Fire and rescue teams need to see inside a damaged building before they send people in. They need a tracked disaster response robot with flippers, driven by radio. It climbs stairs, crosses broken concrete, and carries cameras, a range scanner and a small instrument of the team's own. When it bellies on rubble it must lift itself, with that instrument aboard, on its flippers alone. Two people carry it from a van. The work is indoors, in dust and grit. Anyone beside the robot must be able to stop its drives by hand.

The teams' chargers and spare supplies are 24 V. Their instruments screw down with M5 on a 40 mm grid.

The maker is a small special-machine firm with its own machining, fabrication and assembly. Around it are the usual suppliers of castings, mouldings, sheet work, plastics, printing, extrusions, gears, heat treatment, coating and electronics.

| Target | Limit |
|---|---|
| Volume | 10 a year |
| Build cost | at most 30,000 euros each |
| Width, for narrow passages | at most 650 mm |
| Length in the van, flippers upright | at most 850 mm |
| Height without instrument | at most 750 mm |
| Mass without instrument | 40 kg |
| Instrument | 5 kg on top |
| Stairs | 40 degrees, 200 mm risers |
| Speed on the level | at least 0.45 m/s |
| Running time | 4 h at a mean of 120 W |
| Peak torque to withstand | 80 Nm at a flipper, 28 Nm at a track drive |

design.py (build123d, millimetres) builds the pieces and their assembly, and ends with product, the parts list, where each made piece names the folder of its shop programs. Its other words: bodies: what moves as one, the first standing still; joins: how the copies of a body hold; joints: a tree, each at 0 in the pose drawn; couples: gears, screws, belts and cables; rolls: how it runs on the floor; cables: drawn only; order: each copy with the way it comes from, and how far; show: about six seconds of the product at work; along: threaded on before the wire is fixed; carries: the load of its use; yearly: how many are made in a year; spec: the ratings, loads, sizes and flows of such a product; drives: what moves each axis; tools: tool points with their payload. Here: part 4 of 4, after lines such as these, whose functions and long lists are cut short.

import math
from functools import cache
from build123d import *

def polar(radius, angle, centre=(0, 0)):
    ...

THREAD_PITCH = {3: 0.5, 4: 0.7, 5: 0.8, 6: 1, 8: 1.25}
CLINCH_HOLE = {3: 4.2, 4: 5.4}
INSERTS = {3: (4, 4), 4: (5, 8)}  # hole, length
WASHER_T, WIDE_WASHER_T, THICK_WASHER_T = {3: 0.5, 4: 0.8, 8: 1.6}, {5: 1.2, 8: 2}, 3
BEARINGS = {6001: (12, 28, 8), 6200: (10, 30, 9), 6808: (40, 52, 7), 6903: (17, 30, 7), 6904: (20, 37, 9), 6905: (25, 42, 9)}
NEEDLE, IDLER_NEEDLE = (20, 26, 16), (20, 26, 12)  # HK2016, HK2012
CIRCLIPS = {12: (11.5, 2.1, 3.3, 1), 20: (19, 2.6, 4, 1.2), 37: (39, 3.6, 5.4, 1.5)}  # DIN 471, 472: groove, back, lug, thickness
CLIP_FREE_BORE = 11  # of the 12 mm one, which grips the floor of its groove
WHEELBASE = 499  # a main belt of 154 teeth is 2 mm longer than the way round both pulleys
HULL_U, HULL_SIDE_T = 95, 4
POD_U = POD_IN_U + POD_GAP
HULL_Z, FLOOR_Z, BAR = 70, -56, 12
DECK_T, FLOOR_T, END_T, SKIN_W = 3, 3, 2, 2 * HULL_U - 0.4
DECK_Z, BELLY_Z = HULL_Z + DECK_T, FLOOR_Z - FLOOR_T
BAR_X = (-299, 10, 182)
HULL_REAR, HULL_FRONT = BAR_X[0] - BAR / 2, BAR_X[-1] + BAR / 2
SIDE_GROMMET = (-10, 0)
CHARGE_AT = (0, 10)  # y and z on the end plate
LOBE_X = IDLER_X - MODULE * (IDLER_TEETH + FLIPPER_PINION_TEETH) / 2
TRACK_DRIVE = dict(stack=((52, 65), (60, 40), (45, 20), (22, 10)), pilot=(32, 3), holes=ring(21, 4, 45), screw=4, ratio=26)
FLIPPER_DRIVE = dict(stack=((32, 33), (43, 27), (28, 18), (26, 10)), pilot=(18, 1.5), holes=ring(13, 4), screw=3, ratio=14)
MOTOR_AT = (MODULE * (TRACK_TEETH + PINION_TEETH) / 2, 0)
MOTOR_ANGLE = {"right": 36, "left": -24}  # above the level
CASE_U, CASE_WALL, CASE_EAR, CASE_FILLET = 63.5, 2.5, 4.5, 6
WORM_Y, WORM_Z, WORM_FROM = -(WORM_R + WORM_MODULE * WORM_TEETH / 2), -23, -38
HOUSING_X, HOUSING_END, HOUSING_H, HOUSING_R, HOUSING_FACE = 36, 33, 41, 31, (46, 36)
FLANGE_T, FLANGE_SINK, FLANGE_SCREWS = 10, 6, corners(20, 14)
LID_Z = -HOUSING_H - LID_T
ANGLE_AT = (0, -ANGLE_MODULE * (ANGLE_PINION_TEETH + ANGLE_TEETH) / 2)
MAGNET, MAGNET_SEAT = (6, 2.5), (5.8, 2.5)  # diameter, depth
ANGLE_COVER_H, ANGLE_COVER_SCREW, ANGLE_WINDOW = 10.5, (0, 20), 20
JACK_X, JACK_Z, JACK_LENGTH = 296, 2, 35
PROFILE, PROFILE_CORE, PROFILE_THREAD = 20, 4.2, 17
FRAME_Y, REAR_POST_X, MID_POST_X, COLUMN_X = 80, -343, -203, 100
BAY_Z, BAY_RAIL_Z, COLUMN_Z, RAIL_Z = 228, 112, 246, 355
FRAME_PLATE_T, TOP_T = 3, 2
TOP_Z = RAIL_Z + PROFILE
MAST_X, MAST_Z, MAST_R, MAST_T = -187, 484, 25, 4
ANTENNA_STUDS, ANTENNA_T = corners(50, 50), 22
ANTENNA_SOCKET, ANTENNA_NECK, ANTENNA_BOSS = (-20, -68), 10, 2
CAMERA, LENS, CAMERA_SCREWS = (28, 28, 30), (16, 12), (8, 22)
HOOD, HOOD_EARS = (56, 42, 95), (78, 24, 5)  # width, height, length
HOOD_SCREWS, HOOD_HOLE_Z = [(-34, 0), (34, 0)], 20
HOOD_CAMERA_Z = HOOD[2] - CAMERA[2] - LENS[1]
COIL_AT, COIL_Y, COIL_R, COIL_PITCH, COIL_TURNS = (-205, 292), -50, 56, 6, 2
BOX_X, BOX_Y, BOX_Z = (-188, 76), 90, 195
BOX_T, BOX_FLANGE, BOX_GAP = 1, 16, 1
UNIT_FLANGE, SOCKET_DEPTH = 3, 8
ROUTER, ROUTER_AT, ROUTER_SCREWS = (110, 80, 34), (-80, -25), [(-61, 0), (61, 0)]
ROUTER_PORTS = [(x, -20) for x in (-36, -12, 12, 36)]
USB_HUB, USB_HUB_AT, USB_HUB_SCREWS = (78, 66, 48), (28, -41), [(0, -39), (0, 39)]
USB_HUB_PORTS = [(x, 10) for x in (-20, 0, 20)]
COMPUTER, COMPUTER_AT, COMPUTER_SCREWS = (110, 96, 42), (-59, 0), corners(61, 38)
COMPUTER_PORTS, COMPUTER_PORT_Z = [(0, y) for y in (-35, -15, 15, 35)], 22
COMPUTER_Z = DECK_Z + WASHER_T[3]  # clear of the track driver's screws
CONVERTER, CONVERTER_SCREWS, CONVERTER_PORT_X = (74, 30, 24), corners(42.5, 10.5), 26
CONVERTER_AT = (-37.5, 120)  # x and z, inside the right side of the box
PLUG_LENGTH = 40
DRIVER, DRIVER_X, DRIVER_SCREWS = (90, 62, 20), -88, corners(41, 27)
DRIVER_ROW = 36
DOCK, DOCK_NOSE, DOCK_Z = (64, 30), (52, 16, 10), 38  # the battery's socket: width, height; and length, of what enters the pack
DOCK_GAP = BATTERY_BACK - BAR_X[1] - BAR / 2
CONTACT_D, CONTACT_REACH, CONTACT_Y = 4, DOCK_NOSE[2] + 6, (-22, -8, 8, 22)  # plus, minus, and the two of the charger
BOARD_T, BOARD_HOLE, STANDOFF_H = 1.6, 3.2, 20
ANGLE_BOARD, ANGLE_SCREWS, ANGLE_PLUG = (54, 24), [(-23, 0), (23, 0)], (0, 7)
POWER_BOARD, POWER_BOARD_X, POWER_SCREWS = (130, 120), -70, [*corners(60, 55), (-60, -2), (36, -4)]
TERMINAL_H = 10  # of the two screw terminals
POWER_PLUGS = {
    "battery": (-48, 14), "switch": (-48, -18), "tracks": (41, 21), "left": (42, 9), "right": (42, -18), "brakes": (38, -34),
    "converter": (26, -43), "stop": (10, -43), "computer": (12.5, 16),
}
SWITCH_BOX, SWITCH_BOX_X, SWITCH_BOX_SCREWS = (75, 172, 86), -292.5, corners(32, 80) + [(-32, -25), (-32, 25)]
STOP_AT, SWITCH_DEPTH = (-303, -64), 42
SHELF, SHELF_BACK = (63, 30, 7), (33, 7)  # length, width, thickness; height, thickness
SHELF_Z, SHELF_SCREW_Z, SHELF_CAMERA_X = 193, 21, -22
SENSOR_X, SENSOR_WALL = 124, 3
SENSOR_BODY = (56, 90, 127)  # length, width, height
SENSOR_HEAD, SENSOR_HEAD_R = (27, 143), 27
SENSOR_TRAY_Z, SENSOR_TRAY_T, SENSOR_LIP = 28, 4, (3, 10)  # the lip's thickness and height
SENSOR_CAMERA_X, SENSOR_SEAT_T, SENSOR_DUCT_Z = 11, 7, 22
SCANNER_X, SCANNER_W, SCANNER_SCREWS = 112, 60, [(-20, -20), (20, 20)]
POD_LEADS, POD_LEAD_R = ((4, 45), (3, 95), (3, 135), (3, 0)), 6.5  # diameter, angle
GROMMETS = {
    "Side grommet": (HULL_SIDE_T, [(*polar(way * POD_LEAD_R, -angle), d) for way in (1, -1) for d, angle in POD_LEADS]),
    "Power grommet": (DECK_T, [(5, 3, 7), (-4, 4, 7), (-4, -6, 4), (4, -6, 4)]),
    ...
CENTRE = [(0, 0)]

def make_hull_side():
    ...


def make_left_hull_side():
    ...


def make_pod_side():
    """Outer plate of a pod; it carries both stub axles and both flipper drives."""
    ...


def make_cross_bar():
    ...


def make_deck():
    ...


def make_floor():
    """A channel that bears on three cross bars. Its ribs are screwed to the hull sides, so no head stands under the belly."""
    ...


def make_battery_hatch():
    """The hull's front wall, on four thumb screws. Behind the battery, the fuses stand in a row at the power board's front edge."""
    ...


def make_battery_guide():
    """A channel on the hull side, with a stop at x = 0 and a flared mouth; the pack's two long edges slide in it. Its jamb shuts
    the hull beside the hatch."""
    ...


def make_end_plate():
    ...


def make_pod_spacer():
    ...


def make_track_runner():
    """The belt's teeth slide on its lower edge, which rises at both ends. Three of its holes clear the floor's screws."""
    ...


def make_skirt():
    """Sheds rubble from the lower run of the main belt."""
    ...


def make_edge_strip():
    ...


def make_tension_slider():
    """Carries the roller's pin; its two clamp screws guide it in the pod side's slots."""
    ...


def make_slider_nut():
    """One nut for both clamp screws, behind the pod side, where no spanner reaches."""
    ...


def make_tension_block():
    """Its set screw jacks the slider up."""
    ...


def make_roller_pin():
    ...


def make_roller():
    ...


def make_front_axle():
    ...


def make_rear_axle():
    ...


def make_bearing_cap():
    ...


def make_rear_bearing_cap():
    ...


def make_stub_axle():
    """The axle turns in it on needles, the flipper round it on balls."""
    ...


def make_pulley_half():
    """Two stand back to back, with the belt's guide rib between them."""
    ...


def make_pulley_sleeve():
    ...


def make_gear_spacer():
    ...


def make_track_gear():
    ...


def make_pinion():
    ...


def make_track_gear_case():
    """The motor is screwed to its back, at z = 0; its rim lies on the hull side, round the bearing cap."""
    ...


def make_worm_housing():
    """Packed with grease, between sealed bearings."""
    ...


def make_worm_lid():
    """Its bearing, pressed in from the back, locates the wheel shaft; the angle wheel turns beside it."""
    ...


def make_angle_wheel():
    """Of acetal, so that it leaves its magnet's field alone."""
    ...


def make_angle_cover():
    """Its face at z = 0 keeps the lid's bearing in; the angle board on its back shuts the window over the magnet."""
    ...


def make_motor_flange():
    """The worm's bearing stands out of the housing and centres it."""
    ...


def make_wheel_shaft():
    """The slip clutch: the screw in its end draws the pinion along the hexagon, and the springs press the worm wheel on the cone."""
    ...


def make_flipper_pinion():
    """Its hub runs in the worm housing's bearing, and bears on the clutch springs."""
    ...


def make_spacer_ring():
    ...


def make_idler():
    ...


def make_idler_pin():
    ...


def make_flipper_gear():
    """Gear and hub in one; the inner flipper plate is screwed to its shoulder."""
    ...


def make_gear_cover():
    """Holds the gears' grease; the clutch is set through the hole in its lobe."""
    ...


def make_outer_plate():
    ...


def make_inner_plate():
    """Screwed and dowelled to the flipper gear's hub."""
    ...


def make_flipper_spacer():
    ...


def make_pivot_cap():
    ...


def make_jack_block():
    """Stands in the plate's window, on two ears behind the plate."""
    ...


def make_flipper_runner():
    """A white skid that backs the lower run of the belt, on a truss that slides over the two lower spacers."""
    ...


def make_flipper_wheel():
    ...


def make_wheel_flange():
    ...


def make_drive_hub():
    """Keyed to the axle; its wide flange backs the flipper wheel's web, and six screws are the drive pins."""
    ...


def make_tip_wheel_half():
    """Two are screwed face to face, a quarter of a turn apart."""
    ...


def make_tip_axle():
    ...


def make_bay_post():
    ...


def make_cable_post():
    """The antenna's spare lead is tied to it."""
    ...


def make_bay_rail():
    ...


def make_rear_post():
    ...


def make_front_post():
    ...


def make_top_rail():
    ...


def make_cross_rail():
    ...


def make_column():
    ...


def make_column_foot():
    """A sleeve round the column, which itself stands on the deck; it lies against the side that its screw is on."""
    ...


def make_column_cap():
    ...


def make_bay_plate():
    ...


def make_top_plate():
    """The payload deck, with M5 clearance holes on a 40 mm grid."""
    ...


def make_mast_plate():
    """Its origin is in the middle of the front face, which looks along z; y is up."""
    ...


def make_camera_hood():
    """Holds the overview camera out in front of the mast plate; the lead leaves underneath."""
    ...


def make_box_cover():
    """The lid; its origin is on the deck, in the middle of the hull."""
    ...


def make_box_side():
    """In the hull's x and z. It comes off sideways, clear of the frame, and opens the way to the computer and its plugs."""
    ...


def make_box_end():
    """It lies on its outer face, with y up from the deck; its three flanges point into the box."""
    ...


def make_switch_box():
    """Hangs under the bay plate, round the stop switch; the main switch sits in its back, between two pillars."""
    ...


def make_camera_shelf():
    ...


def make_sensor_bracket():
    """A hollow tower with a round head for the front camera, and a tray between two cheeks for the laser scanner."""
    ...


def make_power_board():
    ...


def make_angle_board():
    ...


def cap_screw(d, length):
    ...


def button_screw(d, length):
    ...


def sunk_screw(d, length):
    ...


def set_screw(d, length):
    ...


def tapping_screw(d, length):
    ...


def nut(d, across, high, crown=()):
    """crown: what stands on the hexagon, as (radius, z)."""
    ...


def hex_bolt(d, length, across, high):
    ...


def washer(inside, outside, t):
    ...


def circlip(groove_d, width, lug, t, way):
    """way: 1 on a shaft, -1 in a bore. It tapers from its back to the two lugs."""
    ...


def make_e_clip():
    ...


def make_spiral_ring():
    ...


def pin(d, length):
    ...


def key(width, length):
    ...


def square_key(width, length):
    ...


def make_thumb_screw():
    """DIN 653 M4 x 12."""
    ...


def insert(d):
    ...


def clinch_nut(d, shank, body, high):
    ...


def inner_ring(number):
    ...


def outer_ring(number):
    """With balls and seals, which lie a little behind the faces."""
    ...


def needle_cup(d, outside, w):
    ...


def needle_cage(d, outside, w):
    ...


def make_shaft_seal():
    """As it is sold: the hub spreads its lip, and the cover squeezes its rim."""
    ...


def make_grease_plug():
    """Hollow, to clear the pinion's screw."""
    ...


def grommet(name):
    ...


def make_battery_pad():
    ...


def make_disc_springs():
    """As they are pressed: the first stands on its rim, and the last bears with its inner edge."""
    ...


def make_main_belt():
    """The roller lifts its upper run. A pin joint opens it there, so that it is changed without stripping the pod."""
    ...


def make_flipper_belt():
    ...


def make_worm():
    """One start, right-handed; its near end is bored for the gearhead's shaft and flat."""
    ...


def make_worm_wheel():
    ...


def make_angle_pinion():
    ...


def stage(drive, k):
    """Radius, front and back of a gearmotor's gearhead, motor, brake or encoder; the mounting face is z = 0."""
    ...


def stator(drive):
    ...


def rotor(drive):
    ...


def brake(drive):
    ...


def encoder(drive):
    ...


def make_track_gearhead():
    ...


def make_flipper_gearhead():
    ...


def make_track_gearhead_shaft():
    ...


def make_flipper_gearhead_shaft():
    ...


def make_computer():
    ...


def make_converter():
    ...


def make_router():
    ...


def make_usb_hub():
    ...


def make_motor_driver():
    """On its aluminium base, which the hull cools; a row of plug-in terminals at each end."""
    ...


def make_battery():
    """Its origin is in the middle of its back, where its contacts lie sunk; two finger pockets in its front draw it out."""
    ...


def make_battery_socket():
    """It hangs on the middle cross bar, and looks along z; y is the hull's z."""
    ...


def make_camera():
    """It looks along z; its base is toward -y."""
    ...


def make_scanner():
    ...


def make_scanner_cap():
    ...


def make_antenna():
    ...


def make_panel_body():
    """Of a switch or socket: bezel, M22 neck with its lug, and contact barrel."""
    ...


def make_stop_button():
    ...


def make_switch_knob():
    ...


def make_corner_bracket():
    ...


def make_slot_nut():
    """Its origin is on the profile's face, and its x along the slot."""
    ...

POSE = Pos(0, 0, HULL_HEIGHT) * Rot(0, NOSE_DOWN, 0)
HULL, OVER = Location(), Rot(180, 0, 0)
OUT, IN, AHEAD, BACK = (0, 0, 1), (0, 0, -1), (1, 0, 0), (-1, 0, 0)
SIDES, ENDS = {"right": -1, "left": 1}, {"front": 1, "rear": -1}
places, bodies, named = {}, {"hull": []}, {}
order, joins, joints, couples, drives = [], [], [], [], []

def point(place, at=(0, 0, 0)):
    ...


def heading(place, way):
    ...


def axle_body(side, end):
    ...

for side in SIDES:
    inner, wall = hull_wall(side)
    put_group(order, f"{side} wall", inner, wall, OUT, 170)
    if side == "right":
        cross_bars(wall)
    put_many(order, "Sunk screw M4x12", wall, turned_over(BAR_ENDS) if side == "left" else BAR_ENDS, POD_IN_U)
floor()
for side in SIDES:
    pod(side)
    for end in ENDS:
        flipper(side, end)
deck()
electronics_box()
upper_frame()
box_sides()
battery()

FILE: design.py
# ---- Electrics
#
# 24 V, 53 A peak: battery with its 60 A fuse -> socket -> main switch -> power board, in single cores of 10 mm2.
#     relay 1, 25 A fuse, 2 x 4 mm2 -> track driver under the deck -> two track motors, 11 A peak each
#     relay 2, two 15 A fuses, 2 x 1.5 mm2 -> a driver on each hull side -> its two flipper motors, 6.5 A peak each
#     relay 3, 5 A fuse, 2.5 A -> the drivers' safe torque off inputs and the supply of all six brakes; it runs on in the CAN leads
#     5 A fuse, ahead of the relays, 2.5 A -> converter
# The three coils are fed through the stop button and the computer's watchdog contact. When either opens, relays 1 and 2 cut the
#   drivers and relay 3 cuts torque and brakes, whatever the motors feed back; that returns to the battery through two diodes.
#   Relay 3 charges the drivers through resistors, and only then does the computer close the other two. It reads the voltage
#   behind each contact, and doesn't start if one has welded.
# 29.4 V, 10 A at most, 2 x 1.5 mm2: charge socket in the end plate -> battery socket -> the pack's own fused charging contacts
# 12 V, 5 A: converter -> computer 1.7 A, scanner 0.7 A, router 0.5 A
# 5 V and 3.3 V: from each driver to its encoders and angle boards, 0.1 A; 5 V by USB to the hub and three cameras, 0.8 A
# Each gearmotor has three leads to its driver: phases with Hall sensors, brake (24 V, 0.4 A) and encoder. Each flipper's
#   angle board has one to the same driver; its magnet turns once as the flipper does, so the angle needs no homing.
#   CAN runs from the computer to the track driver, and on to the other two.
# The computer reaches scanner, rear camera and hub by USB, and the hub the other two cameras. The router hangs on
#   Ethernet, and a coaxial lead joins it to the antenna.
# Every motor stands on the hull, so that no cable crosses a joint.

UP, DOWN, LEFT, RIGHT = OUT, IN, (0, 1, 0), (0, -1, 0)
BLACK_LEAD, RED_LEAD, BLUE_LEAD, NAVY_LEAD, GREY_LEAD = (f"{colour} rubber"
        for colour in ("#18181b", "#b3222a", "#27408f", "#1f2340", "#77797d"))
cables = []


def cable(d, finish, *stations):
    """A station is a place in the hull's frame, or a place and the way that the cable runs there."""
    spots = [Vector(s[0] if len(s) == 2 else s) for s in stations]
    ways = [Vector(s[1]) if len(s) == 2 else (spots[k + 1] - spots[k]).normalized() + (spots[k] - spots[k - 1]).normalized()
            for k, s in enumerate(stations)]
    cables.append({"d": d, "finish": finish, "through": [["hull", point(HULL, p), heading(HULL, w.normalized())]
            for p, w in zip(spots, ways)]})


def through(centre, way, offset=(0, 0, 0), length=12):
    """Straight through an opening."""
    return [(Vector(centre) + Vector(offset) + Vector(way) * k * length / 2, way) for k in (-1, 1)]


def entry(name, hole, way=1, length=12, number=0):
    """Straight through one hole of a grommet: along its z (way 1) or against it."""
    t, holes = GROMMETS[name]
    place = Plane(POSE.inverse() * places[name][number])
    return through(place.from_local_coords((*holes[hole][:2], t / 2)), place.z_dir * way, length=length)


def plug(name):
    return (POWER_BOARD_X + POWER_PLUGS[name][0], POWER_PLUGS[name][1], BELLY_Z + STANDOFF_H + BOARD_T)


def from_board(name, height=0):
    return [(Vector(plug(name)) + Vector(0, 0, z), UP) for z in (height, 14)]


def side_terminal(s, row, z):
    return ((DRIVER_X + row * DRIVER_ROW, s * (HULL_U - DRIVER[2]), z), (0, s, 0))


def deck_terminal(row, y):
    return ((DRIVER_X + row * DRIVER_ROW, y, HULL_Z - DRIVER[2]), UP)


def computer_plug(way, k):
    """Out of a socket in the computer's front (way 1) or back, for the length of its plug."""
    x, y, z = COMPUTER_AT[0] + way * COMPUTER[0] / 2, COMPUTER_PORTS[k][1], COMPUTER_Z + COMPUTER_PORT_Z
    return [((x + way * out, y, z), (way, 0, 0)) for out in (-SOCKET_DEPTH, PLUG_LENGTH)]


def converter_plug(way, x=0):
    """Out of its input (way -1) or output."""
    x, y, z = CONVERTER_AT[0] + way * CONVERTER_PORT_X + x, BOX_T + CONVERTER[2] - BOX_Y, CONVERTER_AT[1]
    return [((x, y + out, z), LEFT) for out in (-SOCKET_DEPTH, SOCKET_DEPTH)]


def inward(stations):
    return [(at, -Vector(way)) for at, way in stations[::-1]]


def from_battery(k):
    return [((BAR_X[1] + BAR / 2 - out, CONTACT_Y[k], DOCK_Z), BACK) for out in (0, 16)]


def router_port(k):
    return (ROUTER_AT[0] + ROUTER_PORTS[k][0], ROUTER_AT[1] + ROUTER_PORTS[k][1], BOX_Z + ROUTER[2] - SOCKET_DEPTH)


def hub_port(k):
    return (USB_HUB_AT[0] + USB_HUB_PORTS[k][0], USB_HUB_AT[1] + USB_HUB_PORTS[k][1], BOX_Z + USB_HUB[2] - SOCKET_DEPTH)


def lead_out(drive, k):
    """Radius of a gearmotor's motor, brake or encoder, and how far its middle lies behind the mounting face."""
    r, front, back = stage(drive, k)
    return r, -(front + back) / 2


def track_leads(side):
    """The right motor lies high in the hull, the left one low; the leads of both rise into the driver from below."""
    s, (x, z) = SIDES[side], polar(MOTOR_AT[0], MOTOR_ANGLE[side], (-WHEELBASE / 2, 0))
    for k, (d, finish, terminal) in enumerate(((5, BLACK_LEAD, 3.5), (3, RED_LEAD, 11), (3, GREY_LEAD, 17)), 1):
        r, behind = lead_out(TRACK_DRIVE, k)
        y, terminal, slope = s * (CASE_U - behind), -s * terminal, 30 * s
        (u, w), (ahead, rise) = polar(r, slope, (x, z)), polar(1, slope)
        middle = [((-146, (y + terminal) / 2, 20 - 5 * k + 5 * (s > 0)), (0.7, (terminal - y) / 30, 0.8 * (s > 0)))] * (k > 1)
        cable(d, finish, ((u, y, w), (ahead, 0, rise)), *middle, deck_terminal(-1, terminal))


def flipper_leads(s, e):
    """Motor, brake, encoder and angle board, side by side through the grommet in the hull side."""
    up, box_x, starts = s * e, WHEELBASE / 2 + LOBE_X, []
    for k in (1, 2, 3):
        r, behind = lead_out(FLIPPER_DRIVE, k)
        starts.append([((e * (box_x - HOUSING_X - FLANGE_T - behind), s * (POD_U + WORM_Z - r), -up * WORM_Y),
                        (-e * (k < 2), -s, -up * (k < 2)))])
    board_u, plug_z = POD_U + LID_Z - ANGLE_COVER_H - BOARD_T, -up * (ANGLE_AT[1] + ANGLE_PLUG[1])
    starts.append([((e * box_x, s * board_u, plug_z), (0, -s, 0)), ((e * (box_x - 14), s * (board_u - 14), plug_z), (-e, 0, 0)),
                   ((SIDE_GROMMET[0] + e * 24, s * 120, plug_z / 4), (-e, 0, 0))])
    for k, (start, finish, z) in enumerate(zip(starts, (BLACK_LEAD, RED_LEAD, GREY_LEAD, BLUE_LEAD), (8, 18, 13, 2.5))):
        passage = entry("Side grommet", k + len(POD_LEADS) * (e < 0), -1, number=int(s > 0))
        turn = (passage[1][0].X - DRIVER_X - DRIVER_ROW) / 2
        cable(POD_LEADS[k][0], finish, *start, *passage, ((DRIVER_X + DRIVER_ROW + turn, s * (HULL_U - DRIVER[2] - turn), up * z), BACK),
              side_terminal(s, 1, up * z))


for side, s in SIDES.items():
    track_leads(side)
    for e in ENDS.values():
        flipper_leads(s, e)
    cable(7, RED_LEAD, *from_board(side), ((-54, s * 14 - 4, 0), (-1, s * 0.3, 0)), ((-104, s * 42, -2), (-1, s * 0.8, -0.2)), side_terminal(s, -1, -10))
    cable(5, GREY_LEAD, (deck_terminal(1, s * 17)[0], DOWN), ((-72, s * 25, 24), (-1, s * 0.5, -0.2)), (-108, s * 46, 16),
          side_terminal(s, -1, 14))

SWITCH_Z = BAY_Z - SWITCH_BOX[2] / 2
SWITCH_MOUTH, SWITCH_BACK = (SWITCH_BOX_X + SWITCH_BOX[0] / 2, 0, SWITCH_Z), SWITCH_BOX_X - SWITCH_BOX[0] / 2 + SWITCH_DEPTH
SCANNER_Z, SCANNER_BACK = DECK_Z + SENSOR_TRAY_Z + SENSOR_DUCT_Z, SENSOR_X + SCANNER_X - SCANNER_W / 2


def to_switch(hole):
    y = GROMMETS["Rear grommet"][1][hole][0]
    return [*entry("Rear grommet", hole, -1), *through(SWITCH_MOUTH, BACK, (0, y, 3)), ((SWITCH_BACK, y, SWITCH_Z + 3), BACK)]


# Supply and stop circuit
cable(7, RED_LEAD, *from_battery(0), ((-60, -56, 36), BACK), ((-118, -59, 36), BACK), *entry("Power grommet", 0, length=16),
      ((-134, -34, 132), (0, 1, 0.7)), ((-160, 4, 154), (-1, 0.2, 0)), *to_switch(0))
cable(7, RED_LEAD, *from_board("switch", TERMINAL_H), ((-138, -40, 16), (-0.6, -0.6, 1)), *entry("Power grommet", 1, length=16),
      ((-150, -38, 126), (0, 1, 1)), *to_switch(1))
cable(7, BLACK_LEAD, *from_battery(1), ((-30, -11, 22), (-1, 0, -0.5)), ((-92, 2, 4), (-1, 0.3, -0.1)), *inward(from_board("battery", TERMINAL_H)))
cable(7, RED_LEAD, ((HULL_REAR - END_T + SWITCH_DEPTH, *CHARGE_AT), AHEAD), ((-242, 18, 26), (0, 1, 0.9)), ((-244, 58, 56), (0, 1, 0.2)),
      ((-220, 83, 57), AHEAD), ((-110, 83, 57), AHEAD), ((-50, 56, 46), (1, -0.9, -0.3)), *inward(from_battery(3)))
cable(9, RED_LEAD, *from_board("tracks"), ((-33, 19, 4), (-0.3, -0.25, 1)), deck_terminal(1, 0))
cable(4, RED_LEAD, *from_board("brakes"), deck_terminal(1, -10))
cable(4, BLACK_LEAD, *from_board("stop"), ((-78, -52, -8), BACK), ((-132, -62, 4), (-1, -0.1, 0.6)), *entry("Power grommet", 2),
      ((-162, -42, 122), (-0.1, 1, 0.8)), *entry("Rear grommet", 2, -1), *through(SWITCH_MOUTH, BACK, (0, -4, -7)),
      ((-286, -42, 162), (-0.5, -1, 0)), ((*STOP_AT, BAY_Z + FRAME_PLATE_T - SWITCH_DEPTH), UP))
cable(4, RED_LEAD, *from_board("converter"), ((-70, -60, 4), (-1, -0.3, 0.5)), ((-122, -68, 24), (-1, 0, 0.3)), *entry("Power grommet", 3),
      ((-120, -60, 124), (1, 0.5, 0.1)), ((-80, -40, CONVERTER_AT[1]), AHEAD), *inward(converter_plug(-1)))
cable(5, GREY_LEAD, *from_board("computer"), ((-78, 23, -6), (-1, 0.3, 0)), ((-112, 32, -8), (-1, 0.4, 0)), ((-144, 54, 16), (-0.5, 0.5, 1)), *entry("Signal grommet", 0),
      ((-150, 66, 112), (0, -0.2, 1)), ((-166, 48, 132), (-1, -0.7, 0)), ((-181, 38, 113), (0, -0.3, -1)), *inward(computer_plug(-1, 3)))
cable(4, GREY_LEAD, *computer_plug(-1, 2), ((-168, 19, 110), (0, 0.4, 1)), ((-152, 40, 120), (0.6, 1, -0.1)), *entry("Signal grommet", 1, -1),
      ((-126, 50, 36), (1, -0.5, 0)), ((-72, 14, 32), (1, -0.4, 0)), deck_terminal(1, 10))


def to_scanner(hole):
    y = -GROMMETS["Front grommet"][1][hole][0]
    duct = through((SENSOR_X + SENSOR_BODY[0] / 2, y, SCANNER_Z), AHEAD, length=SENSOR_BODY[0] + 6)
    return [*entry("Front grommet", hole, -1), *duct, ((SCANNER_BACK, y, SCANNER_Z), AHEAD)]


# 12 V and data
cable(3, RED_LEAD, *converter_plug(1, -5), ((-4, 10, 126), (0.4, 1, 0)), ((42, 50, 122), (1, 0.2, -0.2)), ((58, 44, 106), (0, -0.6, -1)),
      *inward(computer_plug(1, 3)))
cable(4, BLACK_LEAD, *converter_plug(1, 5), ((24, -20, 142), (1, 0.8, 0.3)), *to_scanner(1))
cable(4, BLACK_LEAD, *computer_plug(1, 1), ((56, -10, 112), (0, 0.3, 1)), ((53, 1, 134), (0, 0.3, 1)), *to_scanner(0))
cable(3, BLACK_LEAD, *computer_plug(-1, 0), ((-169, -22, 102), (-0.1, 1, 0.5)), ((-168, 1, 128), (0, 0.4, 1)), *entry("Rear grommet", 3, -1),
      (-240, 4, 130), (-326, -30, 128), ((-360, -46, 186), UP), ((-364, -61, 212), (0, -1, 0.4)),
      ((REAR_POST_X - PROFILE / 2 + SHELF_CAMERA_X, -FRAME_Y, SHELF_Z + SHELF[2] + CAMERA[1] / 2), (-1, -0.5, 0)))

# The leads that loop in the open frame
FRONT_EYE_Z, HOOD_Z = DECK_Z + SENSOR_HEAD[1], MAST_Z - HOOD[1] / 2
cable(4, BLACK_LEAD, *converter_plug(1), ((14, 2, 160), (0.5, 1, 0.4)), *entry("Lid grommet", 0), (28, 18, 272), ((-6, -22, 304), (-1, -0.6, 0)),
      (-36, -44, 270), (router_port(3), DOWN))
cable(5, BLUE_LEAD, *computer_plug(1, 2), ((58, 18, 114), UP), ((32, 22, 146), (-1, 0.1, 0.8)), *entry("Lid grommet", 1), (8, 18, 252),
      ((-30, -18, 284), (-1, -0.6, 0)), (-60, -43, 258), (router_port(2), DOWN))
cable(4, BLACK_LEAD, *computer_plug(1, 0), ((56, -33, 112), UP), ((46, -4, 160), (-0.2, 1, 0.3)), ((34, 32, 168), (-0.6, 0.7, 0.5)),
      *entry("Lid grommet", 2), (30, 42, 270), ((40, 12, 322), RIGHT), (36, -26, 284), (hub_port(1), DOWN))
cable(4, BLACK_LEAD, (hub_port(2), UP), (58, -24, 286), ((78, 6, 312), (0.6, 1, 0)), (94, 22, 276), (100, 8, 232),
      ((SENSOR_X - 4, 0, FRONT_EYE_Z), AHEAD), ((SENSOR_X + SENSOR_CAMERA_X, 0, FRONT_EYE_Z), AHEAD))
cable(4, BLUE_LEAD, (hub_port(0), UP), (6, -34, 282), ((-40, -52, 318), (-1, -0.2, 0.2)), ((-104, -36, 334), (-1, 0.4, 0.2)),
      *entry("Camera grommet", 0), ((MAST_X + HOOD_HOLE_Z, 0, HOOD_Z - 4), UP), ((MAST_X + HOOD_CAMERA_Z, 0, MAST_Z), AHEAD))


def coil():
    """The spare length of the antenna's lead, by quarter turns."""
    for k in range(4 * COIL_TURNS + 2):
        (x, z), (u, w) = polar(COIL_R, 90 * k, COIL_AT), polar(1, 90 * k + 90)
        yield (x, COIL_Y - COIL_PITCH * k / 4, z), (u, 0, w)


cable(5, NAVY_LEAD, (router_port(0), UP), (-122, -50, 258), *coil(), ((-238, -48, 346), (-1, 1, 0)), *entry("Antenna grommet", 0),
      ((MAST_X - MAST_T - ANTENNA_T - ANTENNA_NECK, ANTENNA_SOCKET[0], MAST_Z + ANTENNA_SOCKET[1]), AHEAD))


if __name__ == "__main__":
    assembly = Compound(children=[
        *[place * make_hull_side() for place in places["Hull side"]],  # Hull side
        *[place * make_left_hull_side() for place in places["Left hull side"]],  # Left hull side
        *[place * make_pod_side() for place in places["Pod side"]],  # Pod side
        *[place * make_cross_bar() for place in places["Cross bar"]],  # Cross bar
        *[place * make_deck() for place in places["Deck"]],  # Deck
        *[place * make_floor() for place in places["Floor"]],  # Floor
        *[place * make_battery_hatch() for place in places["Battery hatch"]],  # Battery hatch
        *[place * make_battery_guide() for place in places["Battery guide"]],  # Battery guide
        *[place * make_end_plate() for place in places["End plate"]],  # End plate
        *[place * make_pod_spacer() for place in places["Pod spacer"]],  # Pod spacer
        *[place * make_track_runner() for place in places["Track runner"]],  # Track runner
        *[place * make_skirt() for place in places["Skirt"]],  # Skirt
        *[place * make_edge_strip() for place in places["Edge strip"]],  # Edge strip
        *[place * make_tension_slider() for place in places["Tension slider"]],  # Tension slider
        *[place * make_slider_nut() for place in places["Slider nut"]],  # Slider nut
        *[place * make_tension_block() for place in places["Tension block"]],  # Tension block
        *[place * make_roller_pin() for place in places["Roller pin"]],  # Roller pin
        *[place * make_roller() for place in places["Roller"]],  # Roller
        *[place * make_front_axle() for place in places["Front axle"]],  # Front axle
        *[place * make_rear_axle() for place in places["Rear axle"]],  # Rear axle
        *[place * make_bearing_cap() for place in places["Bearing cap"]],  # Bearing cap
        *[place * make_rear_bearing_cap() for place in places["Rear bearing cap"]],  # Rear bearing cap
        *[place * make_stub_axle() for place in places["Stub axle"]],  # Stub axle
        *[place * make_pulley_half() for place in places["Pulley half"]],  # Pulley half
        *[place * make_pulley_sleeve() for place in places["Pulley sleeve"]],  # Pulley sleeve
        *[place * make_gear_spacer() for place in places["Gear spacer"]],  # Gear spacer
        *[place * make_track_gear() for place in places["Track gear"]],  # Track gear
        *[place * make_pinion() for place in places["Pinion"]],  # Pinion
        *[place * make_track_gear_case() for place in places["Track gear case"]],  # Track gear case
        *[place * make_worm_housing() for place in places["Worm housing"]],  # Worm housing
        *[place * make_worm_lid() for place in places["Worm lid"]],  # Worm lid
        *[place * make_angle_wheel() for place in places["Angle wheel"]],  # Angle wheel
        *[place * make_angle_cover() for place in places["Angle cover"]],  # Angle cover
        *[place * make_motor_flange() for place in places["Motor flange"]],  # Motor flange
        *[place * make_wheel_shaft() for place in places["Wheel shaft"]],  # Wheel shaft
        *[place * make_flipper_pinion() for place in places["Flipper pinion"]],  # Flipper pinion
        *[place * make_spacer_ring() for place in places["Spacer ring"]],  # Spacer ring
        *[place * make_idler() for place in places["Idler"]],  # Idler
        *[place * make_idler_pin() for place in places["Idler pin"]],  # Idler pin
        *[place * make_flipper_gear() for place in places["Flipper gear"]],  # Flipper gear
        *[place * make_gear_cover() for place in places["Gear cover"]],  # Gear cover
        *[place * make_outer_plate() for place in places["Outer plate"]],  # Outer plate
        *[place * make_inner_plate() for place in places["Inner plate"]],  # Inner plate
        *[place * make_flipper_spacer() for place in places["Flipper spacer"]],  # Flipper spacer
        *[place * make_pivot_cap() for place in places["Pivot cap"]],  # Pivot cap
        *[place * make_jack_block() for place in places["Jack block"]],  # Jack block
        *[place * make_flipper_runner() for place in places["Flipper runner"]],  # Flipper runner
        *[place * make_flipper_wheel() for place in places["Flipper wheel"]],  # Flipper wheel
        *[place * make_wheel_flange() for place in places["Wheel flange"]],  # Wheel flange
        *[place * make_drive_hub() for place in places["Drive hub"]],  # Drive hub
        *[place * make_tip_wheel_half() for place in places["Tip wheel half"]],  # Tip wheel half
        *[place * make_tip_axle() for place in places["Tip axle"]],  # Tip axle
        *[place * make_bay_post() for place in places["Bay post"]],  # Bay post
        *[place * make_cable_post() for place in places["Cable post"]],  # Cable post
        *[place * make_bay_rail() for place in places["Bay rail"]],  # Bay rail
        *[place * make_rear_post() for place in places["Rear post"]],  # Rear post
        *[place * make_front_post() for place in places["Front post"]],  # Front post
        *[place * make_top_rail() for place in places["Top rail"]],  # Top rail
        *[place * make_cross_rail() for place in places["Cross rail"]],  # Cross rail
        *[place * make_column() for place in places["Column"]],  # Column
        *[place * make_column_foot() for place in places["Column foot"]],  # Column foot
        *[place * make_column_cap() for place in places["Column cap"]],  # Column cap
        *[place * make_bay_plate() for place in places["Bay plate"]],  # Bay plate
        *[place * make_top_plate() for place in places["Top plate"]],  # Top plate
        *[place * make_mast_plate() for place in places["Mast plate"]],  # Mast plate
        *[place * make_camera_hood() for place in places["Camera hood"]],  # Camera hood
        *[place * make_box_cover() for place in places["Box cover"]],  # Box cover
        *[place * make_box_side() for place in places["Box side"]],  # Box side
        *[place * make_box_end() for place in places["Box end"]],  # Box end
        *[place * make_switch_box() for place in places["Switch box"]],  # Switch box
        *[place * make_camera_shelf() for place in places["Camera shelf"]],  # Camera shelf
        *[place * make_sensor_bracket() for place in places["Sensor bracket"]],  # Sensor bracket
        *[place * make_power_board() for place in places["Power board"]],  # Power board
        *[place * make_angle_board() for place in places["Angle board"]],  # Angle board
        *[place * make_main_belt() for place in places["Main belt"]],  # Main belt
        *[place * make_flipper_belt() for place in places["Flipper belt"]],  # Flipper belt
        *[place * make_worm() for place in places["Worm"]],  # Worm
        *[place * make_worm_wheel() for place in places["Worm wheel"]],  # Worm wheel
        *[place * make_angle_pinion() for place in places["Angle pinion"]],  # Angle pinion
        *[place * make_disc_springs() for place in places["Disc springs"]],  # Disc springs
        *[place * make_track_gearhead() for place in places["Track gearhead"]],  # Track gearhead
        *[place * make_track_gearhead_shaft() for place in places["Track gearhead shaft"]],  # Track gearhead shaft
        *[place * stator(TRACK_DRIVE) for place in places["Track stator"]],  # Track stator
        *[place * rotor(TRACK_DRIVE) for place in places["Track rotor"]],  # Track rotor
        *[place * brake(TRACK_DRIVE) for place in places["Track brake"]],  # Track brake
        *[place * encoder(TRACK_DRIVE) for place in places["Track encoder"]],  # Track encoder
        *[place * make_flipper_gearhead() for place in places["Flipper gearhead"]],  # Flipper gearhead
        *[place * make_flipper_gearhead_shaft() for place in places["Flipper gearhead shaft"]],  # Flipper gearhead shaft
        *[place * stator(FLIPPER_DRIVE) for place in places["Flipper stator"]],  # Flipper stator
        *[place * rotor(FLIPPER_DRIVE) for place in places["Flipper rotor"]],  # Flipper rotor
        *[place * brake(FLIPPER_DRIVE) for place in places["Flipper brake"]],  # Flipper brake
        *[place * encoder(FLIPPER_DRIVE) for place in places["Flipper encoder"]],  # Flipper encoder
        *[place * inner_ring(6001) for place in places["Bearing 6001 inner"]],  # Bearing 6001 inner
        *[place * outer_ring(6001) for place in places["Bearing 6001 outer"]],  # Bearing 6001 outer
        *[place * inner_ring(6200) for place in places["Bearing 6200 inner"]],  # Bearing 6200 inner
        *[place * outer_ring(6200) for place in places["Bearing 6200 outer"]],  # Bearing 6200 outer
        *[place * inner_ring(6808) for place in places["Bearing 6808 inner"]],  # Bearing 6808 inner
        *[place * outer_ring(6808) for place in places["Bearing 6808 outer"]],  # Bearing 6808 outer
        *[place * inner_ring(6903) for place in places["Bearing 6903 inner"]],  # Bearing 6903 inner
        *[place * outer_ring(6903) for place in places["Bearing 6903 outer"]],  # Bearing 6903 outer
        *[place * inner_ring(6904) for place in places["Bearing 6904 inner"]],  # Bearing 6904 inner
        *[place * outer_ring(6904) for place in places["Bearing 6904 outer"]],  # Bearing 6904 outer
        *[place * inner_ring(6905) for place in places["Bearing 6905 inner"]],  # Bearing 6905 inner
        *[place * outer_ring(6905) for place in places["Bearing 6905 outer"]],  # Bearing 6905 outer
        *[place * needle_cup(*NEEDLE) for place in places["Needle cup"]],  # Needle cup
        *[place * needle_cage(*NEEDLE) for place in places["Needle cage"]],  # Needle cage
        *[place * needle_cup(*IDLER_NEEDLE) for place in places["Idler needle cup"]],  # Idler needle cup
        *[place * needle_cage(*IDLER_NEEDLE) for place in places["Idler needle cage"]],  # Idler needle cage
        *[place * make_shaft_seal() for place in places["Shaft seal"]],  # Shaft seal
        *[place * make_grease_plug() for place in places["Grease plug"]],  # Grease plug
        *[place * make_battery() for place in places["Battery"]],  # Battery
        *[place * make_battery_socket() for place in places["Battery socket"]],  # Battery socket
        *[place * pin(CONTACT_D, DOCK_GAP + CONTACT_REACH) for place in places["Battery contact"]],  # Battery contact
        *[place * make_motor_driver() for place in places["Motor driver"]],  # Motor driver
        *[place * make_computer() for place in places["Computer"]],  # Computer
        *[place * make_converter() for place in places["Converter"]],  # Converter
        *[place * make_router() for place in places["Router"]],  # Router
        *[place * make_usb_hub() for place in places["USB hub"]],  # USB hub
        *[place * make_antenna() for place in places["Antenna"]],  # Antenna
        *[place * make_camera() for place in places["Camera"]],  # Camera
        *[place * make_scanner() for place in places["Scanner"]],  # Scanner
        *[place * make_scanner_cap() for place in places["Scanner cap"]],  # Scanner cap
        *[place * make_stop_button() for place in places["Stop button"]],  # Stop button
        *[place * make_switch_knob() for place in places["Switch knob"]],  # Switch knob
        *[place * make_corner_bracket() for place in places["Corner bracket"]],  # Corner bracket
        *[place * make_corner_bracket() for place in places["Bright corner bracket"]],  # Bright corner bracket
        *[place * make_slot_nut() for place in places["Slot nut"]],  # Slot nut
        *[place * make_battery_pad() for place in places["Battery pad"]],  # Battery pad
        *[place * grommet("Side grommet") for place in places["Side grommet"]],  # Side grommet
        *[place * grommet("Power grommet") for place in places["Power grommet"]],  # Power grommet
        *[place * grommet("Signal grommet") for place in places["Signal grommet"]],  # Signal grommet
        *[place * grommet("Rear grommet") for place in places["Rear grommet"]],  # Rear grommet
        *[place * grommet("Front grommet") for place in places["Front grommet"]],  # Front grommet
        *[place * grommet("Lid grommet") for place in places["Lid grommet"]],  # Lid grommet
        *[place * grommet("Antenna grommet") for place in places["Antenna grommet"]],  # Antenna grommet
        *[place * grommet("Camera grommet") for place in places["Camera grommet"]],  # Camera grommet
        *[place * make_panel_body() for place in places["Stop switch"]],  # Stop switch
        *[place * make_panel_body() for place in places["Main switch"]],  # Main switch
        *[place * make_panel_body() for place in places["Charge socket"]],  # Charge socket
        *[place * nut(22, 26, 5) for place in places["Panel nut"]],  # Panel nut
        *[place * pin(*MAGNET) for place in places["Magnet"]],  # Magnet
        *[place * pin(4, 12) for place in places["Dowel 4x12"]],  # Dowel 4x12
        *[place * key(5, 28) for place in places["Key 5x28"]],  # Key 5x28
        *[place * key(6, 18) for place in places["Key 6x18"]],  # Key 6x18
        *[place * square_key(6, 16) for place in places["Square key 6x16"]],  # Square key 6x16
        *[place * circlip(CLIP_FREE_BORE, *CIRCLIPS[12][1:], 1) for place in places["Circlip 12"]],  # Circlip 12
        *[place * circlip(*CIRCLIPS[20], 1) for place in places["Circlip 20"]],  # Circlip 20
        *[place * circlip(*CIRCLIPS[37], -1) for place in places["Circlip 37"]],  # Circlip 37
        *[place * make_spiral_ring() for place in places["Spiral ring 40"]],  # Spiral ring 40
        *[place * make_e_clip() for place in places["E-clip 8"]],  # E-clip 8
        *[place * washer(3.2, 7, WASHER_T[3]) for place in places["Washer M3"]],  # Washer M3
        *[place * washer(4.3, 9, WASHER_T[4]) for place in places["Washer M4"]],  # Washer M4
        *[place * washer(6.4, 17, THICK_WASHER_T) for place in places["Thick washer M6"]],  # Thick washer M6
        *[place * washer(8.4, 16, WASHER_T[8]) for place in places["Washer M8"]],  # Washer M8
        *[place * washer(5.3, 15, WIDE_WASHER_T[5]) for place in places["Wide washer M5"]],  # Wide washer M5
        *[place * washer(8.4, 24, WIDE_WASHER_T[8]) for place in places["Wide washer M8"]],  # Wide washer M8
        *[place * hex_bolt(4, JACK_LENGTH, 7, 2.8) for place in places["Jack screw"]],  # Jack screw
        *[place * nut(4, 7, 3.2) for place in places["Nut M4"]],  # Nut M4
        *[place * nut(8, 13, 6.4, ((6.15, 6.4), (6.15, 9.8), (5.3, 12.9), (3.1, 15.2), (0.3, 16))) for place in places["Dome nut M8"]],  # Dome nut M8
        *[place * clinch_nut(3, CLINCH_HOLE[3], 6.3, 1.5) for place in places["Clinch nut M3"]],  # Clinch nut M3
        *[place * clinch_nut(4, CLINCH_HOLE[4], 7.9, 2) for place in places["Clinch nut M4"]],  # Clinch nut M4
        *[place * insert(3) for place in places["Insert M3"]],  # Insert M3
        *[place * insert(4) for place in places["Insert M4"]],  # Insert M4
        *[place * washer(3, CLINCH_HOLE[3], STANDOFF_H) for place in places["Standoff M3x20"]],  # Standoff M3x20
        *[place * make_thumb_screw() for place in places["Thumb screw M4x12"]],  # Thumb screw M4x12
        *[place * set_screw(5, 35) for place in places["Set screw M5x35"]],  # Set screw M5x35
        *[place * tapping_screw(3.5, 13) for place in places["Tapping screw 3.5x13"]],  # Tapping screw 3.5x13
        *[place * button_screw(3, 8) for place in places["Black button screw M3x8"]],  # Black button screw M3x8
        *[place * button_screw(4, 6) for place in places["Black button screw M4x6"]],  # Black button screw M4x6
        *[place * button_screw(4, 8) for place in places["Black button screw M4x8"]],  # Black button screw M4x8
        *[place * button_screw(5, 12) for place in places["Black button screw M5x12"]],  # Black button screw M5x12
        *[place * cap_screw(4, 16) for place in places["Black cap screw M4x16"]],  # Black cap screw M4x16
        *[place * sunk_screw(5, 16) for place in places["Black sunk screw M5x16"]],  # Black sunk screw M5x16
        *[place * button_screw(3, 12) for place in places["Button screw M3x12"]],  # Button screw M3x12
        *[place * button_screw(3, 16) for place in places["Button screw M3x16"]],  # Button screw M3x16
        *[place * button_screw(3, 5) for place in places["Button screw M3x5"]],  # Button screw M3x5
        *[place * button_screw(3, 6) for place in places["Button screw M3x6"]],  # Button screw M3x6
        *[place * button_screw(3, 8) for place in places["Button screw M3x8"]],  # Button screw M3x8
        *[place * button_screw(4, 10) for place in places["Button screw M4x10"]],  # Button screw M4x10
        *[place * button_screw(4, 12) for place in places["Button screw M4x12"]],  # Button screw M4x12
        *[place * button_screw(4, 25) for place in places["Button screw M4x25"]],  # Button screw M4x25
        *[place * button_screw(4, 8) for place in places["Button screw M4x8"]],  # Button screw M4x8
        *[place * button_screw(5, 10) for place in places["Button screw M5x10"]],  # Button screw M5x10
        *[place * button_screw(5, 16) for place in places["Button screw M5x16"]],  # Button screw M5x16
        *[place * button_screw(5, 20) for place in places["Button screw M5x20"]],  # Button screw M5x20
        *[place * button_screw(5, 35) for place in places["Button screw M5x35"]],  # Button screw M5x35
        *[place * button_screw(6, 16) for place in places["Button screw M6x16"]],  # Button screw M6x16
        *[place * button_screw(8, 16) for place in places["Button screw M8x16"]],  # Button screw M8x16
        *[place * cap_screw(3, 16) for place in places["Cap screw M3x16"]],  # Cap screw M3x16
        *[place * cap_screw(3, 25) for place in places["Cap screw M3x25"]],  # Cap screw M3x25
        *[place * cap_screw(3, 8) for place in places["Cap screw M3x8"]],  # Cap screw M3x8
        *[place * cap_screw(4, 12) for place in places["Cap screw M4x12"]],  # Cap screw M4x12
        *[place * cap_screw(5, 12) for place in places["Cap screw M5x12"]],  # Cap screw M5x12
        *[place * sunk_screw(3, 6) for place in places["Sunk screw M3x6"]],  # Sunk screw M3x6
        *[place * sunk_screw(4, 12) for place in places["Sunk screw M4x12"]],  # Sunk screw M4x12

        *[place * sunk_screw(5, 12) for place in places["Sunk screw M5x12"]],  # Sunk screw M5x12
    ])

ALLOY, SHEET, HARD_ALLOY, EXTRUDED = "aluminium 6061-T6", "aluminium 5052-H32", "aluminium 7075-T6", "aluminium 6063-T6"
SHAFT_STEEL, STAINLESS, ACETAL, NYLON = "alloy steel 42CrMo4", "stainless steel 303", "acetal (POM)", "PA12"
RED, BLACK, CHARCOAL, HARD_COAT = (f"{colour} anodised aluminium" for colour in ("#961d26", "#1d1e22", "#35373e", "#66676a"))
SCARLET, GREY, SLATE = "#d8282e paint", "#76766f paint", "#35373e plastic"
BRIGHT, STEEL, BLACKENED = "aluminium", "steel", "blackened steel"
BLACK_PLASTIC, WHITE_PLASTIC, GREY_PLASTIC = "#1f2022 plastic", "#ecebe6 plastic", "#8d8f93 plastic"
STANDARDS = {"button": "ISO7380", "cap": "ISO4762", "sunk": "ISO10642"}
TRACK_UNIT = "brushless motor 24 V 150 W 3000 rpm with 26:1 planetary gearbox, spring brake and 500-line encoder"
FLIPPER_UNIT = "brushless motor 24 V 70 W 4860 rpm with 14:1 planetary gearbox, spring brake and 500-line encoder"
SCANNER = "laser scanner 12 V 8 W, 30 m, 270 degrees"
STOP = "latching emergency stop switch 22 mm, 24 V 3 A"
ISOLATOR = "rotary battery switch 22 mm, 24 V 100 A"
BLIND_MATE = "blind-mate battery socket 30 V 75 A with two power and two charging contacts"


def made(material, finish, *names):
    return {name: {"folder": name.lower().replace(" ", "_"), "material": material, "finish": finish} for name in names}


def bought(name, finish=STEEL, grams=None, **more):
    return {"bought": name, "finish": finish, **({"grams": grams} if grams else {}), **more}


def threads(d, points, start, end, male=False, pitch=None):
    return [{"male": male, "d": d, "pitch": pitch or THREAD_PITCH[d], "from": [x, y, start], "to": [x, y, end]} for x, y in points]


def gearmotor(kind, name, drive, grams, shaft_threads):
    finishes = {"gearhead": STEEL, "gearhead shaft": STEEL, "stator": BLACK, "rotor": STEEL, "brake": BLACKENED, "encoder": BLACK_PLASTIC}
    parts = {f"{kind} {part}": bought(name, finish, mass) for (part, finish), mass in zip(finishes.items(), grams)}
    parts[f"{kind} gearhead"]["threads"] = threads(drive["screw"], drive["holes"], 0, -8)
    parts[f"{kind} gearhead shaft"]["threads"] = shaft_threads
    return parts


def bearing(number, part):
    d, outside, w = BEARINGS[number]
    grams = {6808: (12, 22), 6904: (12, 22), 6905: (15, 27)}
    if number not in grams:
        return {"bought": f"BEARING {number}"}
    return bought(f"sealed ball bearing {number}-2RS, {d} x {outside} x {w}", grams=grams[number][part == "outer"])


pieces = {
    **made(ALLOY, RED, "Hull side", "Left hull side", "Pod side", "Tension slider", "Outer plate", "Inner plate", "Flipper spacer"),
    **made(SHEET, RED, "Floor"),
    **made(ALLOY, BRIGHT, "Cross bar", "Pod spacer", "Slider nut", "Pulley sleeve", "Rear bearing cap", "Track gear case", "Worm housing",
           "Worm lid", "Motor flange", "Jack block", "Column cap", "Bay plate", "Cable post"),
    **made(ALLOY, BLACK, "Deck", "End plate", "Battery hatch", "Tension block", "Bearing cap", "Pulley half", "Pivot cap", "Drive hub"),
    **made(ACETAL, BLACK_PLASTIC, "Track runner", "Edge strip", "Roller", "Flipper wheel", "Tip wheel half", "Angle wheel"),
    **made(SHEET, SCARLET, "Skirt"),
    **made(STAINLESS, STEEL, "Roller pin", "Spacer ring", "Gear spacer", "Tip axle"),
    **made(SHAFT_STEEL, STEEL, "Front axle", "Rear axle", "Wheel shaft", "Idler pin"),
    **made(HARD_ALLOY, BRIGHT, "Stub axle"),
    **made(HARD_ALLOY, HARD_COAT, "Flipper gear"),
    **made(SHAFT_STEEL, BLACKENED, "Track gear", "Pinion", "Flipper pinion", "Idler"),
    **made(NYLON, BLACK_PLASTIC, "Gear cover", "Angle cover", "Battery guide", "Camera hood", "Switch box"),
    **made(NYLON, WHITE_PLASTIC, "Flipper runner", "Camera shelf", "Sensor bracket"),
    **made(ALLOY, CHARCOAL, "Wheel flange"),
    **made(EXTRUDED, BRIGHT, "Bay post", "Bay rail"),
    **made(EXTRUDED, BLACK, "Rear post", "Front post", "Top rail", "Cross rail", "Column"),
    **made(NYLON, GREY_PLASTIC, "Column foot"),
    **made(ALLOY, HARD_COAT, "Top plate"),
    **made(NYLON, SLATE, "Mast plate"),
    **made(SHEET, GREY, "Box cover", "Box side", "Box end"),
    **made("FR4", "green plastic", "Power board", "Angle board"),
    "Main belt": bought("T10 timing belt 1540 x 75 with guide rib, welded lugs and pin joint", "#2b2a2a rubber", material="rubber"),
    "Flipper belt": bought("endless T10 timing belt 1050 x 35 with welded lugs", "#2b2a2a rubber", material="rubber"),
    "Worm": bought("hardened worm shaft, module 2, one start, ordered with journals and bore", material="steel C45"),
    "Worm wheel": bought("bronze worm wheel, module 2, 25 teeth, ordered with a taper bore", "bronze", material="phosphor bronze"),
    "Angle pinion": bought("brass pinion, module 0.5, 18 teeth, bore 5", "brass", material="brass C360"),
    "Disc springs": bought("three disc springs DIN 2093 A 31.5, in series", BLACKENED, 24),
    **gearmotor("Track", TRACK_UNIT, TRACK_DRIVE, (400, 330, 250, 130, 150, 25), threads(5, CENTRE, 25.5, 12.5)),
    **gearmotor("Flipper", FLIPPER_UNIT, FLIPPER_DRIVE, (95, 65, 95, 50, 55, 12), []),
    **{f"Bearing {number} {part}": bearing(number, part) for number in BEARINGS for part in ("inner", "outer")},
    **{f"Needle {part}": bought("sealed needle bearing HK2016-2RS, 20 x 26 x 16", grams=grams) for part, grams in (("cup", 9), ("cage", 7))},
    **{f"Idler needle {part}": bought("needle bearing HK2012, 20 x 26 x 12", grams=grams) for part, grams in (("cup", 7), ("cage", 5))},
    "Shaft seal": bought("shaft seal 75 x 85 x 5 NBR", "black rubber", material="rubber NBR"),
    "Grease plug": bought("rubber blanking plug 10 mm", "#8d8f93 rubber", material="rubber NBR"),
    "Battery": bought("lithium-ion battery pack 24 V 20 Ah 60 A with protection board, 60 A fuse and thermistor", "#2c4f9e plastic", 2700),
    "Battery socket": bought(BLIND_MATE, BLACK_PLASTIC, 40),
    "Battery contact": bought(BLIND_MATE, "brass", material="brass C360"),
    "Motor driver": bought("dual brushless motor driver 24 V 2 x 20 A with CAN, safe torque off, encoder inputs and separately fed brake outputs",
                           BLACK, 130),
    "Computer": bought("passively cooled computer 12 V 20 W with CAN, analogue inputs, watchdog relay and output relay", BLACK, 520),
    "Converter": bought("DC converter 24 V to 12 V 60 W", BRIGHT, 100, threads=threads(3, CONVERTER_SCREWS, 0, UNIT_FLANGE)),
    "Router": bought("radio router 12 V 6 W with sockets for supply, network and antenna", "#8a8ea3 paint", 220),
    "USB hub": bought("USB hub with inertial unit 5 V 1 W", BLACK_PLASTIC, 110),
    "Antenna": bought("flat omnidirectional antenna 2.4 and 5 GHz, upright dipoles in a radome with four M8 studs", "#2a2b31 plastic", 300,
                      threads=threads(8, ANTENNA_STUDS, 0, 13, True)),
    "Camera": bought("USB camera 5 V 1 W with wide lens", BLACK, 45,
                     threads=[{"male": False, "d": 3, "pitch": 0.5, "from": [0, -CAMERA[1] / 2, z], "to": [0, 6 - CAMERA[1] / 2, z]}
                              for z in CAMERA_SCREWS]),
    "Scanner": bought(SCANNER, "#24252d plastic", 195, threads=threads(3, SCANNER_SCREWS, 0, 6)),
    "Scanner cap": bought(SCANNER, "#e2522b plastic", 15),
    "Stop switch": bought(STOP, BLACK_PLASTIC, 35, threads=threads(22, CENTRE, 0, -14, True, 1)),
    "Stop button": bought(STOP, "#d22a35 plastic", 10),
    "Main switch": bought(ISOLATOR, BLACK_PLASTIC, 50, threads=threads(22, CENTRE, 0, -14, True, 1)),
    "Switch knob": bought(ISOLATOR, BLACK_PLASTIC, 6),
    "Panel nut": bought("panel nut M22 x 1", BLACK_PLASTIC, 3, threads=threads(22, CENTRE, 0, 5, False, 1)),
    "Corner bracket": bought("corner bracket 20 x 20 for slot-6 profile", BLACK, 7),
    "Bright corner bracket": bought("corner bracket 20 x 20 for slot-6 profile, bright", BRIGHT, 7),
    "Slot nut": bought("slot nut M4 for slot-6 profile", grams=2, threads=threads(4, CENTRE, -0.4, -5.4)),
    "Charge socket": bought("panel socket 22 mm for the charger, 2 poles, 30 V 10 A, with dust cap", BLACK_PLASTIC, 30,
                            threads=threads(22, CENTRE, 0, -14, True, 1)),
    "Battery pad": bought("self-adhesive foam pad 3 mm", "black rubber", material="foam EPDM"),
    **{name: bought(f"split grommet, {len(holes)} ways, for a 25 mm hole in {t} mm sheet", "black rubber", material="rubber EPDM")
       for name, (t, holes) in GROMMETS.items()},
    "Magnet": bought("diametrally magnetised neodymium magnet 6 x 2.5, N35H", grams=0.5),
    "Dowel 4x12": {"bought": "ISO2338 4x12"},
    **{f"Key {w}x{length}": bought(f"parallel key DIN 6885 A {w} x {w} x {length}", material="steel C45") for w, length in ((5, 28), (6, 18))},
    "Square key 6x16": bought("parallel key DIN 6885 B 6 x 6 x 16", material="steel C45"),
    **{f"Circlip {d}": bought(f"circlip DIN {standard} {d}", BLACKENED, material="spring steel", flexible=True)
       for d, standard in ((12, 471), (20, 471), (37, 472))},
    "Spiral ring 40": bought("two-turn spiral retaining ring for a 40 mm shaft", BLACKENED, material="spring steel", flexible=True),
    "E-clip 8": {"bought": "DIN6799 8"},
    **{f"Washer M{d}": {"bought": f"ISO7089 M{d}"} for d in WASHER_T},
    "Thick washer M6": bought("washer DIN 7349 M6, 6.4 x 17 x 3", material="steel C45"),
    **{f"Wide washer M{d}": bought(f"washer DIN 9021 M{d}", BLACKENED, material="mild steel S235") for d in WIDE_WASHER_T},
    "Jack screw": {"bought": "ISO4017 M4x35"},
    "Nut M4": {"bought": "ISO4032 M4"},
    "Thumb screw M4x12": bought("knurled thumb screw DIN 653 M4 x 12", BLACKENED, material="mild steel S235", threads=threads(4, CENTRE, 0, -12, True)),
    "Dome nut M8": {"bought": "DIN1587 M8"},
    **{f"Clinch nut M{d}": {"bought": f"CLINCH M{d}"} for d in (3, 4)},
    **{f"Insert M{d}": {"bought": f"INSERT M{d}x{length}"} for d, (_, length) in INSERTS.items()},
    "Standoff M3x20": {"bought": "STANDOFF M3x20"},
    "Set screw M5x35": {"bought": "ISO4026 M5x35"},
    "Tapping screw 3.5x13": {"bought": "TAPPING 3.5x13"},
}
# Every machine screw but those that set a belt or hold the hatch and the box sides goes in with medium thread locker, which "joins" leaves out
for piece in places:
    if piece not in pieces:
        *colour, head, _, size = piece.split()
        pieces[piece] = bought(f"{STANDARDS[head.lower()]} {size}", BLACKENED if colour else STEEL)


def pose(seconds, tracks, **lifts):
    flippers = {f"{side} {end} flipper": lifts.get(f"{side}_{end}", 0) for side in SIDES for end in ENDS}
    return {"move": {"right track": tracks, "left track": tracks, **flippers}, "seconds": seconds}


# It is not rainproof, and its belts run open: it is driven from a distance, and stopped before it is handled.
product = {
    "name": "Tracked survey robot with four flippers",
    "yearly": 10,
    "pieces": pieces,
    "bodies": bodies,
    "joins": joins,
    "joints": joints,
    "couples": couples,
    "drives": drives,
    "tools": [{"on": named["top"], "at": point(HULL, (-40, 0, TOP_Z + TOP_T)), "payload_kg": 5}],
    "rolls": {
        "along": [1, 0, 0],
        "wheels": [[axle_body(side, "front"), named[f"{side} front", "rim"]] for side in SIDES],
        "driven_by": axle_body("right", "front"),
    },
    "cables": cables,
    "order": order,
    "carries": [{"on": [named["top"]], "newtons": 50}],
    "show": [
        pose(1.4, 330, right_front=50, left_front=47),
        pose(1.0, 500),
        pose(1.0, 560, right_rear=60, left_front=35),
        pose(0.6, 600),
        pose(1.0, 480, left_rear=60, right_front=90),
        pose(1.4, 0),
    ],
    "spec": {
        "grams": 40000,
        "size": [None, 555, None],
        "volts": 24,
        "watts": 120,
        "run_hours": 4,
        "loads": [{"joint": "right front flipper", "newton_metres": 80}, {"joint": "right track", "newton_metres": 28}],
    },
}
